**Kick-off memo: tailor's scissors**

Sewing rooms and small clothing workshops buy our household scissors and find them too short and tiring for cutting out. They need right-handed tailor's scissors for cutting cloth laid on a table, used daily for years. We plan 200,000 pairs a year.

**What buyers need**
- One stroke from a 50-degree opening cuts at least 100 mm, right to the tips. Nothing may foul before 50 degrees.
- They cut single silk, and up to 5 mm of stacked coating near the pivot.
- The cloth stays on the table. The lower blade slides beneath it, within 10 degrees of the table top, throughout the cut.
- The thumb opening is at least 40 mm long and the opening for three fingers at least 65 mm. Both are at least 18 mm high in the middle.
- Closing them empty takes no more than 5 N at the handles, as delivered.
- A 250 N squeeze leaves no lasting bend, whether the blades are cutting or fully closed.
- Mass is no more than 250 g.
- Closed, they fit our existing tray compartment: 290 x 100 x 20 mm.
- They live among steam, damp hands and lint, and must not put rust on cloth, even after resharpening.
- An edge lasts three months of daily cutting. Owners take up wear with ordinary hand tools, and the setting must then hold.

**What we can spend**
- Works cost is 6 euros a pair, packed.
- We are a cutlery works with a plastics shop. We will not buy a hot-forging plant.
- Skilled scissor setters are scarce. Allow one minute of hand fitting and adjustment a pair.

Please come back with a layout, the reasons for it, and an honest list of what it does not achieve.

# The design

## What the hand and the cloth demand

Positions are in mm from the pivot. The tips are at 131 mm, and the hand's force acts about 87 mm behind the pivot.

- **Cutting at the tips:** 250 N x 87 / 131 = 166 N.
- **Cutting at the heel of the edge, 15.5 mm out:** 250 x 87 / 15.5 = 1,400 N. Thick stacks belong here.
- **Closed:** the whole squeeze goes into whatever stops the stroke.
- **Sideways:** cloth tries to wedge the blades apart, so something must press the edges together at every opening.

With 131 mm in front and 129 mm behind, the scissors are 260 mm long.

## Choosing the layout

| Question | Option | Result |
|---|---|---|
| Handles | Loops centred on the blade line | An 87 mm stack reaches 43 mm below the line; closed on the table, the blades slope about 11 degrees. Rejected |
| | **Loops raised** | The lower loop reaches 21 mm below the line; the slope is about 5 degrees |
| Loops | Solid steel | About 23 cm³ of grip becomes steel and adds some 155 g, giving about 350 g. Rejected |
| | Bare strip | A 3.2 mm bar presses nearly four times as hard as a 12 mm one. Rejected |
| | **Steel ring inside plastic** | About 195 g |
| Pivot | Rivet | The owner cannot take up wear. Rejected |
| | Plain screw | Edge pressure rests on how each pair is bent by hand. Rejected |
| | **Screw and spring washer** | The washer gives about 80 N wherever the screw squeezes it by 0.2 to 0.4 mm |
| Stop | Steel, 20 mm from the pivot | 0.1 mm of error moves the tips 0.65 mm. Rejected |
| | **Between the grips, 102 mm back** | The same error moves them 0.13 mm |

The upper blade lies on the right. A right thumb pushes outwards as it closes, and that levers the edges together.

## Keeping the edges together without a setter

Traditional blades are bent by hand until they touch only where they cross. Here that bow is ground in. Each inner face is hollowed 0.25 mm from near the tip to a flat ride that begins 8.5 mm behind the pivot. The face also falls away 0.7 degrees behind the edge.

The spring washer presses at the pivot, between the ride and the crossing point. I aim for 80 N:

- at the tips, 80 x 8.5 / (131 + 8.5) = 4.9 N;
- at the heel, 80 x 8.5 / (15.5 + 8.5) = 28 N.

The thumb blade must rock slightly to follow, so its 6.2 mm bore runs on a 6.15 mm journal.

## An edge that still bites at the tips

The ground edge spans 115.5 mm. It is an arc, so the edges cross at about 14 degrees at the tips; a straight edge between the same ends would give about 9. From a 50-degree opening they first cross 21 mm from the pivot, leaving 110 mm of cut. Closed, the tips overlap by 1.2 mm.

A 24-degree bevel thins the blade, and a narrow 55-degree bevel forms the cutting edge. Owners regrind only the narrow one.

## Shanks, loops and the closed stop

Each shank is offset by 1.5 mm, about half the strip's thickness, so both steel rings lie in one plane and the grips meet squarely. The offsets start 24.5 and 30 mm from the pivot, which lets the blades swing to 113 degrees before steel meets steel.

The upper bar of the finger ring takes the fingers' pull. It is slimmest about 54 mm from the pivot, roughly 5.4 mm deep and 3.2 mm thick. Suppose it alone carries 250 N at the loop's rear, 66 mm away: 250 x 66 / (3.2 x 5.4² / 6) = 1,060 MPa. Hardened blade steel yields at about 1,400 MPa.

A pad on the finger grip ends the stroke. At worst it takes 250 x 120 / 102 = 294 N. Spread over its whole flat, about 30 mm², that is 10 MPa, against roughly 40 MPa for ABS. But both grips are drafted, so they meet first in a narrow strip at the parting line, where the pressure is much higher. Whether that strip dents must be tested.

## A pivot that stays where it is set

The screw threads into the finger blade, and a thin nut behind locks it. The journal ends 1.05 mm short of that blade, so the screw loads the spring and does not seat on the blade. Only a screw driven past the spring's travel would clamp the halves.

Locking draws the screw through its thread play. The washer's dish is therefore twice its thickness, which makes its force nearly level over that travel. It turns with the thumb blade and slides on a nylon washer, which keeps the spring's drag on the screw small. The bore still drags on the journal, by up to (1,400 + 250) x 0.15 x 3.1 = 770 N mm in a heavy cut. The nut's tightening torque must be worked out to hold against that.

## Materials and processes

Plated carbon steel is cheaper, but each resharpening would bare it. Stainless 420 hardens and resists damp throughout.

| Piece | Material | Process | What it asks of the shape |
|---|---|---|---|
| Both blades | Stainless 420, about 54 HRC | Stamp from 3.2 mm strip, strike the offset, drill, harden, grind | One thickness, a shallow offset, 0.5 mm of stock at the edge |
| Both grips | Black ABS | Mould over the finished blade | 1.5-degree draft, parting in the ring's middle plane |
| Pivot screw | Stainless 420 | Head, slot, roll the thread, harden, grind the journal | A modest head, a cone between thread and journal |
| Spring washer | Stainless 420 | Blank and dish soft strip, trim, harden clamped to shape | A shallow cone with a flat crown |
| Thrust washer | Nylon | Bought, 6.6 x 11 x 0.5 mm | – |
| Lock nut | Stainless 304 | Bought, thin M6 x 0.75, 10 mm across flats | – |

At 200,000 a year the dies and moulds are shared over many pairs, which helps the 6-euro aim. That aim also favours strip over thicker, shaped blades, and moulding over separate handle shells that need fitting.

## Order of assembly

1. Mould each grip onto its finished blade.
2. Oil the rides and bore, and cross the halves with their inner faces together.
3. Put the nylon washer, then the spring washer, on the screw.
4. Drive the screw through the thumb blade into the finger blade until the tension is right.
5. Hold the slot and tighten the nut.
6. Check closure, hone, and cut cloth from throat to tips.

## Check against the brief

| Target | Verdict |
|---|---|
| 100 mm cut from 50 degrees, to the tips | Met: 110 mm, with 1.2 mm overlap |
| Nothing fouls before 50 degrees | Met: 113 degrees |
| Silk, and 5 mm of coating | To be tested |
| Lower blade within 10 degrees of the table | Missed over the full stroke: about 5 degrees closed, 9 at 10 degrees open, 13 at 20 degrees open, 26 at 50 degrees open |
| Openings | Met: thumb 48 mm long and about 21 high; fingers 74 and about 24 |
| 5 N empty | To be tested. With friction of 0.15: (75 x 8.5 + 5 x 131 + 80 x 3.7) x 0.15 / 87 = 2.7 N |
| 250 N squeeze | Steel met by calculation: 1,060 MPa at the slimmest point of the finger ring's upper bar, against a yield of about 1,400. Denting of the plastic stop to be tested |
| 250 g | Met: 195 g estimated |
| 290 x 100 x 20 mm | Met: about 260 x 88 x 15 mm |
| No rust on cloth | To be tested |
| Edge life of three months | To be tested |
| Wear taken up with ordinary tools; setting holds | Adjustment met: screwdriver and 10 mm spanner. Holding to be tested |
| 6 euros | Not costed; served by strip blanks, moulded grips and bought washer and nut. Material, works time, tooling and packing must be added up before release |
| No forging plant | Met: the blades are stamped from strip |
| One minute of hand work | To be timed |

**Weak spots I accept**
- Dry, the empty stroke rises to an estimated 7 N, so the pivot needs oil.
- The bent blanks use only some 35 to 39 % of the strip.
- The finger grip's lower bar has nearly 6 mm of plastic over the steel, which cools slowly and may sink.
- M6 x 0.75 is a less common nut thread; supply must be secured.

## A finger loop that meets the table

Opening the scissors lowers the finger loop onto the table, so for a wide cut the user has to lift the handles or work at the table's edge. Before release, both loops must be turned about 40 degrees further up round the pivot, so that the lower blade slopes at 50 degrees open as it now does at 10, about 9 degrees; closed, the scissors then fit the tray only aslant. Turning the loops alone will not do. The thumb shank now rises at 38 degrees to the blade line; at 78 it would leave hardly any steel where the ride lies, 8.5 mm behind the pivot. The shanks, their offsets and the ride have to be laid out afresh, and the shanks' strength worked out again. The swing would fall from 113 to about 73 degrees, which is still enough. The model does not yet include this change and still has the loops in their lower position.

design.py (build123d, millimetres) builds the pieces and their assembly, and ends with product, the parts list, where each made piece names the folder of its shop programs. Its other words: bodies: what moves as one, the first standing still; joins: how the copies of a body hold; joints: a tree, each at 0 in the pose drawn; holds_by: the pair that keeps a setting, or hand, or load; lifted: off the floor for this move; flexible: thin and springy; stops: copies that meet at the end of a range; order: each copy with the way it comes from, and how far; show: about six seconds of the product at work; stands: false if it is held, hung or bolted down; yearly: how many are made in a year; spec: the ratings, loads, sizes and flows of such a product.

FILE: design.py
"""Bent-handle tailor's shears: two stamped blades with moulded-on grips, on a spring-loaded pivot screw."""
from functools import cache
from itertools import accumulate
from math import cos, dist, radians, sin, tan

from build123d import *


# Each half has the pivot at its origin, its tip on -X, its edge toward +Y, and the ride and tip of its inner face on z = 0.
LENGTH = 260
TILT, PIVOT_HEIGHT = 4, 15.5
FULL_OPEN = 113                 # the thumb blade's crank runs onto the back of the finger blade

# Blades
STRIP, FACE_STOCK = 3.2, 0.1
BLADE = STRIP - FACE_STOCK
EDGE = [(-131, 0.6), (-73, 6), (-12, 9)]    # the cutting edge, an arc from tip to heel; the finger blade's edge and bevels are the same
EDGE_STOCK, EDGE_END, BEVEL_END, TIP_RADIUS = 0.5, -15.5, -12.5, 0.9
EDGE_ANGLE, BEVEL_ANGLE = 55, 24
EDGE_LAND, HEEL_STEP = 0.5, 0.2    # the wide bevel's height at the edge, and its step up to the unsharpened heel
# The inner face is ground hollow after hardening, from the tip to the ride behind the pivot, and falls away behind the edge.
# The blades are drawn free. The spring washer rocks them together about the ride, by up to 0.6 degrees, until they bear where
# the edges cross, and nowhere else: with 5 N at the tips, 8 N at mid-edge and 28 N at the heel.
BOW, BOW_FROM, BOW_FULL, RELIEF_ANGLE = 0.25, -130, -75, 0.7    # the hollow's depth on y = 0, where it starts and where it is full
RIDE, RIDE_RAMP, HOLLOW_REACH = 8.5, 3.5, 16    # where the flat ride begins, the hollow's run-out up to it, and its reach past both sides
HOLLOW = [(2 * BOW_FROM - BOW_FULL, -BOW), (BOW_FULL, BOW), (RIDE - RIDE_RAMP, BOW), (RIDE + RIDE_RAMP, -BOW)]
CRANK_ANGLE, CRANK_RADIUS = 10, 10
CRANK = BLADE - STRIP / 2       # brings the middle of the tang onto the plane of the inner face
RIDE_GAP = 1.5                  # from the end of the ground inner face to the crank
COVER, NOTCH_RADIUS = 1.5, 1    # plastic over the tang's edges, and the corners between its lands
LAND, LAND_PITCH, LAND_PROUD = 5.5, 11, 0.1

# Grips
DRAFT, INNER_ROUND, INNER_SHARE = 1.5, 5, 0.5
STOP_AT, STOP_ANGLE, STOP_LENGTH, STOP_WIDTH, STOP_DEPTH, STOP_RADIUS = (102, -30.25), -10, 6, 7, 3, 0.8

# back: from the tip, past the pivot, to the grip. neck: the shank's other side, from the edge's heel to the grip.
# crank: its distance from the pivot, and its direction. lands: the first one's place along the rim, and their number.
# rows: round the loop, each with a point of the rim, a point of the opening, half the thickness, and the rim's round.
# covered: the plastic covers the tang's edge from the first row to this one.
THUMB = dict(
    back=[(-131, -0.9), (-124.5, -2.4), (-115, -4), (-92, -6.4), (-55, -9.1), (-20, -10.4), (-6, -10.8), (0, -11), (3, -10.9),
          (6, -10), (8.5, -7), (11, -2.7), (18, 6.2), (26.5, 13), (41, 19.5), (54.5, 23), (67, 24.9)],
    neck=[(-7, 9.7), (-1, 11), (12, 18), (26, 29.3), (35.5, 39.7), (42.4, 48.1)],
    crank=(30, 38), lands=(100.5, 4), covered=15,
    rows=[(67, 25, 67, 35.5, 6, 2), (70.5, 25.5, 71, 36.7, 6, 2), (77, 26.5, 76.5, 38, 6, 2),
          (88.5, 28.2, 82, 38.5, 6, 2.5), (102, 30.3, 88, 38.2, 6, 3), (111.5, 33, 92.5, 38.5, 5.5, 3),
          (116, 36, 94.5, 39.5, 5, 2.5), (115.5, 41, 96, 42, 5, 2), (111, 48, 96.5, 46.5, 5, 2),
          (103.5, 57, 94, 53, 5.5, 2), (94, 63.5, 89, 57.5, 5.5, 2), (81.5, 66.3, 82, 59, 5.5, 2),
          (71, 65.5, 74.5, 58.5, 5.5, 2), (59.5, 61.5, 64.5, 55.5, 5.5, 2), (49.5, 55, 55, 50, 5.5, 2),
          (42.5, 48, 50, 45, 5.5, 2), (40, 42, 48.5, 41.5, 5.5, 2.5), (40.5, 36, 49, 38, 5.5, 2.5),
          (44.5, 30.5, 52, 34.5, 5.5, 2.5), (51, 27.5, 56, 33, 6, 2.5), (58.5, 26.7, 60.5, 33.5, 6, 2),
          (63.5, 26.7, 64, 34.5, 6, 2), (65.5, 25.5, 65.5, 35, 6, 2)])
FINGER = dict(
    back=[(-131, -0.9), (-125, -3.6), (-115.5, -5.6), (-91.5, -7.6), (-54, -8.8), (-16, -9.2), (0, -9),
          (12, -8), (23.5, -7.5), (34.5, -10), (48.5, -15.8), (58, -18.5), (68, -19.8)],
    neck=[(-4, 10.2), (3, 10.5), (8.5, 9.3), (15.5, 6.7), (26, 4.9), (36, 6.2), (45.4, 9.6)],
    crank=(24.5, 0), lands=(7, 3), covered=16,
    rows=[(68, -19.7, 68.5, -10.2, 5.5, 1.5), (71.5, -20.4, 72, -10, 5.5, 1.5), (79, -22, 79, -10.3, 5.5, 1.5),
          (89.5, -25, 90.5, -12.5, 5.5, 1.5), (101, -28.5, 103.5, -16.5, 5.5, 1.5), (111.5, -31.5, 111.5, -19.5, 5.5, 1.5),
          (119.5, -31.5, 115.5, -19.5, 5.5, 1.5), (124.5, -26, 119, -17.5, 5.5, 2), (127.5, -17.5, 121.5, -13.5, 5.5, 2),
          (129, -4, 122, -4.5, 5.5, 2), (123.5, 6.5, 117.5, 3, 5.5, 2.5), (112, 14, 108.5, 8, 6, 3),
          (96.5, 18.5, 94, 12, 6.5, 3), (79, 21, 79.5, 12.5, 7.5, 3.5), (67, 19, 68, 11, 6.5, 3.5),
          (54.5, 14.5, 57.5, 8, 5.5, 3), (45.5, 9.5, 51.5, 4.5, 5.5, 2.5), (40.5, 2, 48.5, -1, 5.5, 2.5),
          (41.5, -7.5, 49.5, -7, 5.5, 2), (47, -13, 53, -10, 5.5, 2), (55.5, -16, 57.5, -11, 5.5, 1.5),
          (61.5, -17, 62, -11, 5.5, 1.5), (65.5, -17.7, 65.5, -10.5, 5.5, 1.5), (66.7, -19, 67, -10.3, 5.5, 1.5)])

# Pivot
BORE, PLAY, MOUTH = 6.2, 0.05, 6.6              # bore and journal are both ground; the holes are countersunk where the screw enters
THREAD, PITCH = 6, 0.75
HEAD_D, HEAD_H, HEAD_EDGE = 12.5, 2.2, 0.4
SLOT_W, SLOT_DEPTH, SLOT_ANGLE = 1.2, 1.3, -29
JOURNAL, SCREW_LENGTH, ROOT_RADIUS = 3.3, 11, 0.2
BLANK_D, LEAD_IN = THREAD - 0.65 * PITCH, 1.5 * PITCH    # the thread runs out in a cone, which leads the journal into washers and bore
SPRING_D, TEETH, TOOTH_DEPTH = 14, 60, 0.3
# The spring washer gives about 80 N at any squeeze from 0.2 to 0.4 and is solid at 0.5. It is set to 0.25; locking the nut then
# draws the screw through the thread's play, 0.15 at most, and leaves the tension as it was.
SPRING_BORE, SPRING_T, SPRING_DISH, SPRING_SQUEEZE = 6.4, 0.25, 0.5, 0.25
CROWN_D, CROWN_RADIUS = 8, 2                    # its flat, round-edged crown runs on the thrust washer's face
THRUST_D, THRUST_BORE, THRUST_T = 11, 6.6, 0.5
NUT_AF, NUT_H, NUT_EDGE = 10, 3, 1.1
CROWN = BLADE + SPRING_T + SPRING_DISH - SPRING_SQUEEZE

X, Z = Vector(1, 0, 0), Vector(0, 0, 1)
ACROSS = Vector(0, 1, 0).rotate(Axis.X, -RELIEF_ANGLE)    # from back to edge, along the hollow
STANDING, HANGING = (Align.CENTER, Align.CENTER, Align.MIN), (Align.CENTER, Align.CENTER, Align.MAX)


def edge_line(end):
    """The arc of the cutting edge, from beyond the tip to x = end."""
    edge = Edge.make_three_point_arc(*EDGE)
    centre, radius = edge.arc_center, edge.radius
    return Edge.make_three_point_arc(*[(x, centre.Y + (radius**2 - (x - centre.X)**2)**0.5) for x in (EDGE[0][0] - 3, EDGE[1][0], end)])


# The heel's bevel, the wide bevel and the steep edge: where each ends, its height at the edge, and its angle.
BEVELS = [(BEVEL_END, EDGE_LAND + HEEL_STEP, BEVEL_ANGLE), (EDGE_END, EDGE_LAND, BEVEL_ANGLE), (EDGE_END, 0, EDGE_ANGLE)]


def contour(rows, points):
    """A closed curve round the loop, through one point for each row."""
    middles = [((r[0] + r[2]) / 2, (r[1] + r[3]) / 2) for r in [*rows, rows[0]]]
    return Edge.make_spline(points, periodic=True, parameters=[0, *accumulate(map(dist, middles, middles[1:]))])


def beside(curve, points, gap):
    """Points of a curve, moved to its left by the gap."""
    return [Vector(p) + Z.cross(curve.tangent_at(Vector(p))) * gap for p in points]


def plan(half):
    """A blade as it is blanked: blade, shank and loop tang, with the lands that locate it in the mould."""
    rows, (first, count) = half["rows"], half["lands"]
    outer, inner = [r[:2] for r in rows], [r[2:4] for r in rows]
    rim, opening = contour(rows, outer), contour(rows, inner)
    with BuildSketch(mode=Mode.PRIVATE) as sketch:
        with BuildLine():
            edge = ThreePointArc([(x, y + EDGE_STOCK) for x, y in EDGE])
            back = Spline(half["back"])
            neck = Spline(edge @ 1, *half["neck"])
            tang = Spline(beside(rim, outer[:half["covered"] + 1], COVER))
            for a, b in ((edge @ 0, back @ 0), (back @ 1, tang @ 0), (tang @ 1, neck @ 1)):
                Line(a, b)
        make_face()
        fillet(sketch.vertices().group_by(Axis.X)[0], TIP_RADIUS)
        for k in range(count):
            at = (first + k * LAND_PITCH) / rim.length
            with Locations(Location(rim @ at, (rim % at).get_signed_angle(X)) * Pos(0, -LAND_PROUD)):
                Rectangle(LAND, 2 * COVER, align=(Align.CENTER, Align.MIN))
        fillet(sketch.vertices().filter_by(lambda corner: tang.distance_to(corner) < 0.01), NOTCH_RADIUS)
        add(Face(Wire(contour(rows, beside(opening, inner, -COVER)))), mode=Mode.SUBTRACT)
    return sketch.sketch


def blade(half, hole, entry):
    start, heading = half["crank"]
    end, lag = start + CRANK / tan(radians(CRANK_ANGLE)), STRIP / 2 * tan(radians(CRANK_ANGLE / 2))
    with BuildPart() as part:
        with BuildSketch(Plane.XY.offset(-STRIP)):
            add(plan(half))
        extrude(amount=2 * STRIP, dir=Z)
        with BuildSketch(Plane.XZ.rotated((0, 0, heading))):    # from the side: the ground inner face, and the crank
            with BuildLine():
                FilletPolyline((-LENGTH, 0), (start - RIDE_GAP, 0), (start - RIDE_GAP, -FACE_STOCK), (start - lag, -FACE_STOCK),
                               (end - lag, -STRIP / 2), (LENGTH, -STRIP / 2), (LENGTH, STRIP / 2), (end + lag, STRIP / 2),
                               (start + lag, BLADE), (-LENGTH, BLADE), close=True,
                               radius=[0, 0, 0, CRANK_RADIUS, CRANK_RADIUS + STRIP, 0, 0, CRANK_RADIUS, CRANK_RADIUS + STRIP, 0])
            make_face()
        extrude(amount=LENGTH, both=True, mode=Mode.INTERSECT)
        for stop, z, angle in BEVELS:
            line = edge_line(stop)
            slope, heel = tan(radians(angle)), line % 1
            with BuildSketch(Plane(line @ 1 + Z * z, x_dir=heel.cross(Z), z_dir=-heel)) as wheel:
                Polygon((-2, -2 * slope), (STRIP / slope, STRIP), (-2, STRIP), align=None)
            sweep(path=line.reversed(), mode=Mode.SUBTRACT)
            if stop == BEVEL_END:    # the wide bevel runs out at 45 degrees
                extrude(wheel.sketch, amount=2 * BLADE, dir=heel + Z, mode=Mode.SUBTRACT)
        with BuildSketch(Plane.XZ):
            Polygon(*HOLLOW[::-1], align=None)
        extrude(amount=HOLLOW_REACH, dir=ACROSS, both=True, mode=Mode.SUBTRACT)
        with Locations(entry):
            CounterSinkHole(hole / 2, MOUTH / 2, counter_sink_angle=90)
    return part.part


def grip_side(rows):
    """One side of a grip, lofted round the loop: drafted rim, rounded edge, crown, and the round into the opening."""
    def level(way, place):
        points = []
        for *ends, high, edge in rows:
            a, b = (Vector(ends[:2]), Vector(ends[2:]))[::way]
            inset, z = place(high, edge, min(INNER_ROUND, INNER_SHARE * (b - a).length))
            points.append(a + (b - a).normalized() * (inset + z * tan(radians(DRAFT))) + Z * z)
        return Wire(contour(rows, points))

    turns = [radians(a) for a in range(0, 91, 15)]
    parting = level(1, lambda high, edge, wide: (0, 0))
    outside = [level(1, lambda high, edge, wide: (edge * (1 - cos(t)), high - edge * (1 - sin(t)))) for t in turns]
    inside = [level(-1, lambda high, edge, wide: (wide * (1 - cos(t)), high * sin(t))) for t in turns]
    return [Shell.make_loft(curves).face() for curves in ([parting, outside[0]], outside, [outside[-1], inside[-1]], inside)]


def grip_body(half):
    """A grip before the tang takes its room."""
    side = grip_side(half["rows"])
    with BuildPart() as part:
        add(Solid(Shell(side + [face.mirror(Plane.XY) for face in side])).fix())
        if half is FINGER:    # the pad that stops the stroke
            with BuildSketch(Location(STOP_AT, STOP_ANGLE)):
                RectangleRounded(STOP_LENGTH, STOP_DEPTH, STOP_RADIUS, align=(Align.CENTER, Align.MIN))
            extrude(amount=STOP_WIDTH / 2, both=True, taper=DRAFT)
    return part.part


def grip(half, steel):
    with BuildPart() as part:
        add(grip_body(half))
        add(steel, mode=Mode.SUBTRACT)
    return part.part


@cache
def make_thumb_blade():
    return blade(THUMB, BORE, Pos(0, 0, BLADE))


@cache
def make_finger_blade():
    return blade(FINGER, THREAD, Pos(0, 0, BOW) * Rot(180, 0, 0))


def make_thumb_grip():
    return grip(THUMB, make_thumb_blade())


def make_finger_grip():
    return grip(FINGER, make_finger_blade())


def make_pivot_screw():
    """The journal ends short of the finger blade, so that the screw sets the tension; the nut locks it there."""
    with BuildPart() as part:
        Cylinder(HEAD_D / 2, HEAD_H, align=STANDING)
        chamfer(part.edges().sort_by(Axis.Z)[-1], HEAD_EDGE)
        Cylinder((BORE - PLAY) / 2, JOURNAL, align=HANGING)
        fillet(part.edges().group_by(Axis.Z)[2].sort_by(SortBy.RADIUS)[0], ROOT_RADIUS)
        with Locations((0, 0, -JOURNAL)):
            Cone(BLANK_D / 2, (BORE - PLAY) / 2, LEAD_IN, align=HANGING)
        with Locations((0, 0, -JOURNAL - LEAD_IN)):
            Cylinder(THREAD / 2, SCREW_LENGTH - JOURNAL - LEAD_IN, align=HANGING)
        chamfer(part.edges().sort_by(Axis.Z)[0], PITCH / 2)
        with Locations((0, 0, HEAD_H)):
            Box(2 * HEAD_D, SLOT_W, 2 * SLOT_DEPTH, mode=Mode.SUBTRACT)
    return part.part


def make_spring_washer():
    """Drawn at its free height, so its crown stands in the thrust washer by the SPRING_SQUEEZE that the screw flattens it."""
    with BuildPart() as part:
        with BuildSketch(Plane.XZ):
            with BuildLine():
                under = [(SPRING_BORE / 2, SPRING_DISH), (CROWN_D / 2, SPRING_DISH), (SPRING_D / 2, 0)]
                FilletPolyline(*under, *[(r, z + SPRING_T) for r, z in under[::-1]], close=True, radius=[0, CROWN_RADIUS, 0] * 2)
            make_face()
        revolve()
        with BuildSketch(), PolarLocations(SPRING_D / 2, TEETH, start_angle=180 / TEETH):
            RegularPolygon(TOOTH_DEPTH, 4)
        extrude(amount=SPRING_DISH, both=True, mode=Mode.SUBTRACT)
    return part.part


def make_thrust_washer():
    with BuildPart() as part:
        Cylinder(THRUST_D / 2, THRUST_T, align=STANDING)
        Hole(THRUST_BORE / 2)
    return part.part


def make_lock_nut():
    with BuildPart() as part:
        Cylinder(0.6 * NUT_AF, NUT_H, align=STANDING)
        chamfer(part.edges().filter_by(GeomType.CIRCLE), NUT_EDGE)
        with BuildSketch():
            RegularPolygon(NUT_AF / 2, 6, major_radius=False)
        extrude(amount=NUT_H, mode=Mode.INTERSECT)
        Hole(THREAD / 2)
    return part.part


NEAR = Pos(0, 0, PIVOT_HEIGHT) * Rot(90, 0, TILT)
FAR = NEAR * Rot(180, 0, 0)

if __name__ == "__main__":
    assembly = Compound(children=[
        FAR * make_finger_blade(),  # Finger blade-1
        FAR * make_finger_grip(),  # Finger grip-1
        NEAR * make_thumb_blade(),  # Thumb blade-1
        NEAR * make_thumb_grip(),  # Thumb grip-1
        NEAR * Pos(0, 0, BLADE) * make_spring_washer(),  # Spring washer-1
        NEAR * Pos(0, 0, CROWN) * make_thrust_washer(),  # Thrust washer-1
        NEAR * Location((0, 0, CROWN + THRUST_T), SLOT_ANGLE) * make_pivot_screw(),  # Pivot screw-1
        FAR * Pos(0, 0, BLADE) * make_lock_nut(),  # Lock nut-1
    ])

FRONT, BACK = [0, -1, 0], [0, 1, 0]
product = {
    "name": "Tailor's shears, 260 mm",
    "yearly": 200000,
    "pieces": {
        "Thumb blade": {"folder": "thumb_blade", "material": "stainless steel 420", "finish": "stainless steel"},
        "Finger blade": {"folder": "finger_blade", "material": "stainless steel 420", "finish": "stainless steel",
                         "threads": [{"male": False, "d": THREAD, "pitch": PITCH, "from": [0, 0, BOW], "to": [0, 0, BLADE]}]},
        "Thumb grip": {"folder": "thumb_grip", "material": "ABS", "finish": "black plastic"},
        "Finger grip": {"folder": "finger_grip", "material": "ABS", "finish": "black plastic"},
        "Pivot screw": {"folder": "pivot_screw", "material": "stainless steel 420", "finish": "stainless steel",
                        "threads": [{"male": True, "d": THREAD, "pitch": PITCH, "from": [0, 0, -JOURNAL - LEAD_IN], "to": [0, 0, -SCREW_LENGTH]}]},
        "Spring washer": {"folder": "spring_washer", "material": "stainless steel 420", "finish": "stainless steel", "flexible": True},
        "Thrust washer": {"bought": f"nylon shim washer {THRUST_BORE} x {THRUST_D} x {THRUST_T}", "material": "PA6", "finish": "black plastic"},
        "Lock nut": {"bought": "ISO4035 M6x0.75", "material": "stainless steel 304", "finish": "stainless steel"},
    },
    # The spring washer's toothed rim takes it along with the thumb blade; the thrust washer is free to slide on either face
    "bodies": {"finger half": ["Finger blade-1", "Finger grip-1", "Pivot screw-1", "Thrust washer-1", "Lock nut-1"],
               "thumb half": ["Thumb blade-1", "Thumb grip-1", "Spring washer-1"]},
    "joins": [["Thumb grip-1", "Thumb blade-1", "overmould"], ["Finger grip-1", "Finger blade-1", "overmould"]],
    # The spring washer presses the blades together; ride and journal are oiled at assembly, and the empty stroke takes 3 N at the loops.
    # A hand opens them to about 60 degrees, and holds the shears clear of the table for that.
    "joints": [{"name": "open", "type": "hinge", "on": "finger half", "moves": "thumb half", "at": [0, 0, PIVOT_HEIGHT], "axis": FRONT,
                "range": [0, FULL_OPEN], "holds_by": ["Thumb blade-1", "Finger blade-1"], "lifted": True}],
    "stops": [{"joint": "open", "at": 0, "between": ["Thumb grip-1", "Finger grip-1"]},
              {"joint": "open", "at": FULL_OPEN, "between": ["Thumb blade-1", "Finger blade-1"]}],
    # The grips are moulded round their tangs and don't slide on
    "order": [{"put": ["Finger blade-1"]}, {"put": ["Finger grip-1"], "from": [1, 0, 0], "travel": 100},
              {"group": "thumb", "steps": [{"put": ["Thumb blade-1"]}, {"put": ["Thumb grip-1"], "from": [1, 0, 0], "travel": 100}]},
              {"put": ["@thumb"], "from": FRONT, "travel": 20},
              {"put": ["Spring washer-1"], "from": FRONT, "travel": 35},
              {"put": ["Thrust washer-1"], "from": FRONT, "travel": 45},
              {"put": ["Pivot screw-1"], "from": FRONT, "travel": 65},
              {"put": ["Lock nut-1"], "from": BACK, "travel": 20}],
    "show": [{"move": {"open": 58}, "seconds": 1.5}, {"move": {"open": 0}, "seconds": 1.2},
             {"move": {"open": 35}, "seconds": 0.9}, {"move": {"open": 0}, "seconds": 0.8},
             {"move": {"open": 35}, "seconds": 0.9}, {"move": {"open": 0}, "seconds": 0.8}],
    "spec": {"size": [LENGTH, None, None], "grams": 195, "loads": [{"joint": "open", "newtons": 250}]},    # a hand's full squeeze
    "stands": False,    # held in the hand
}
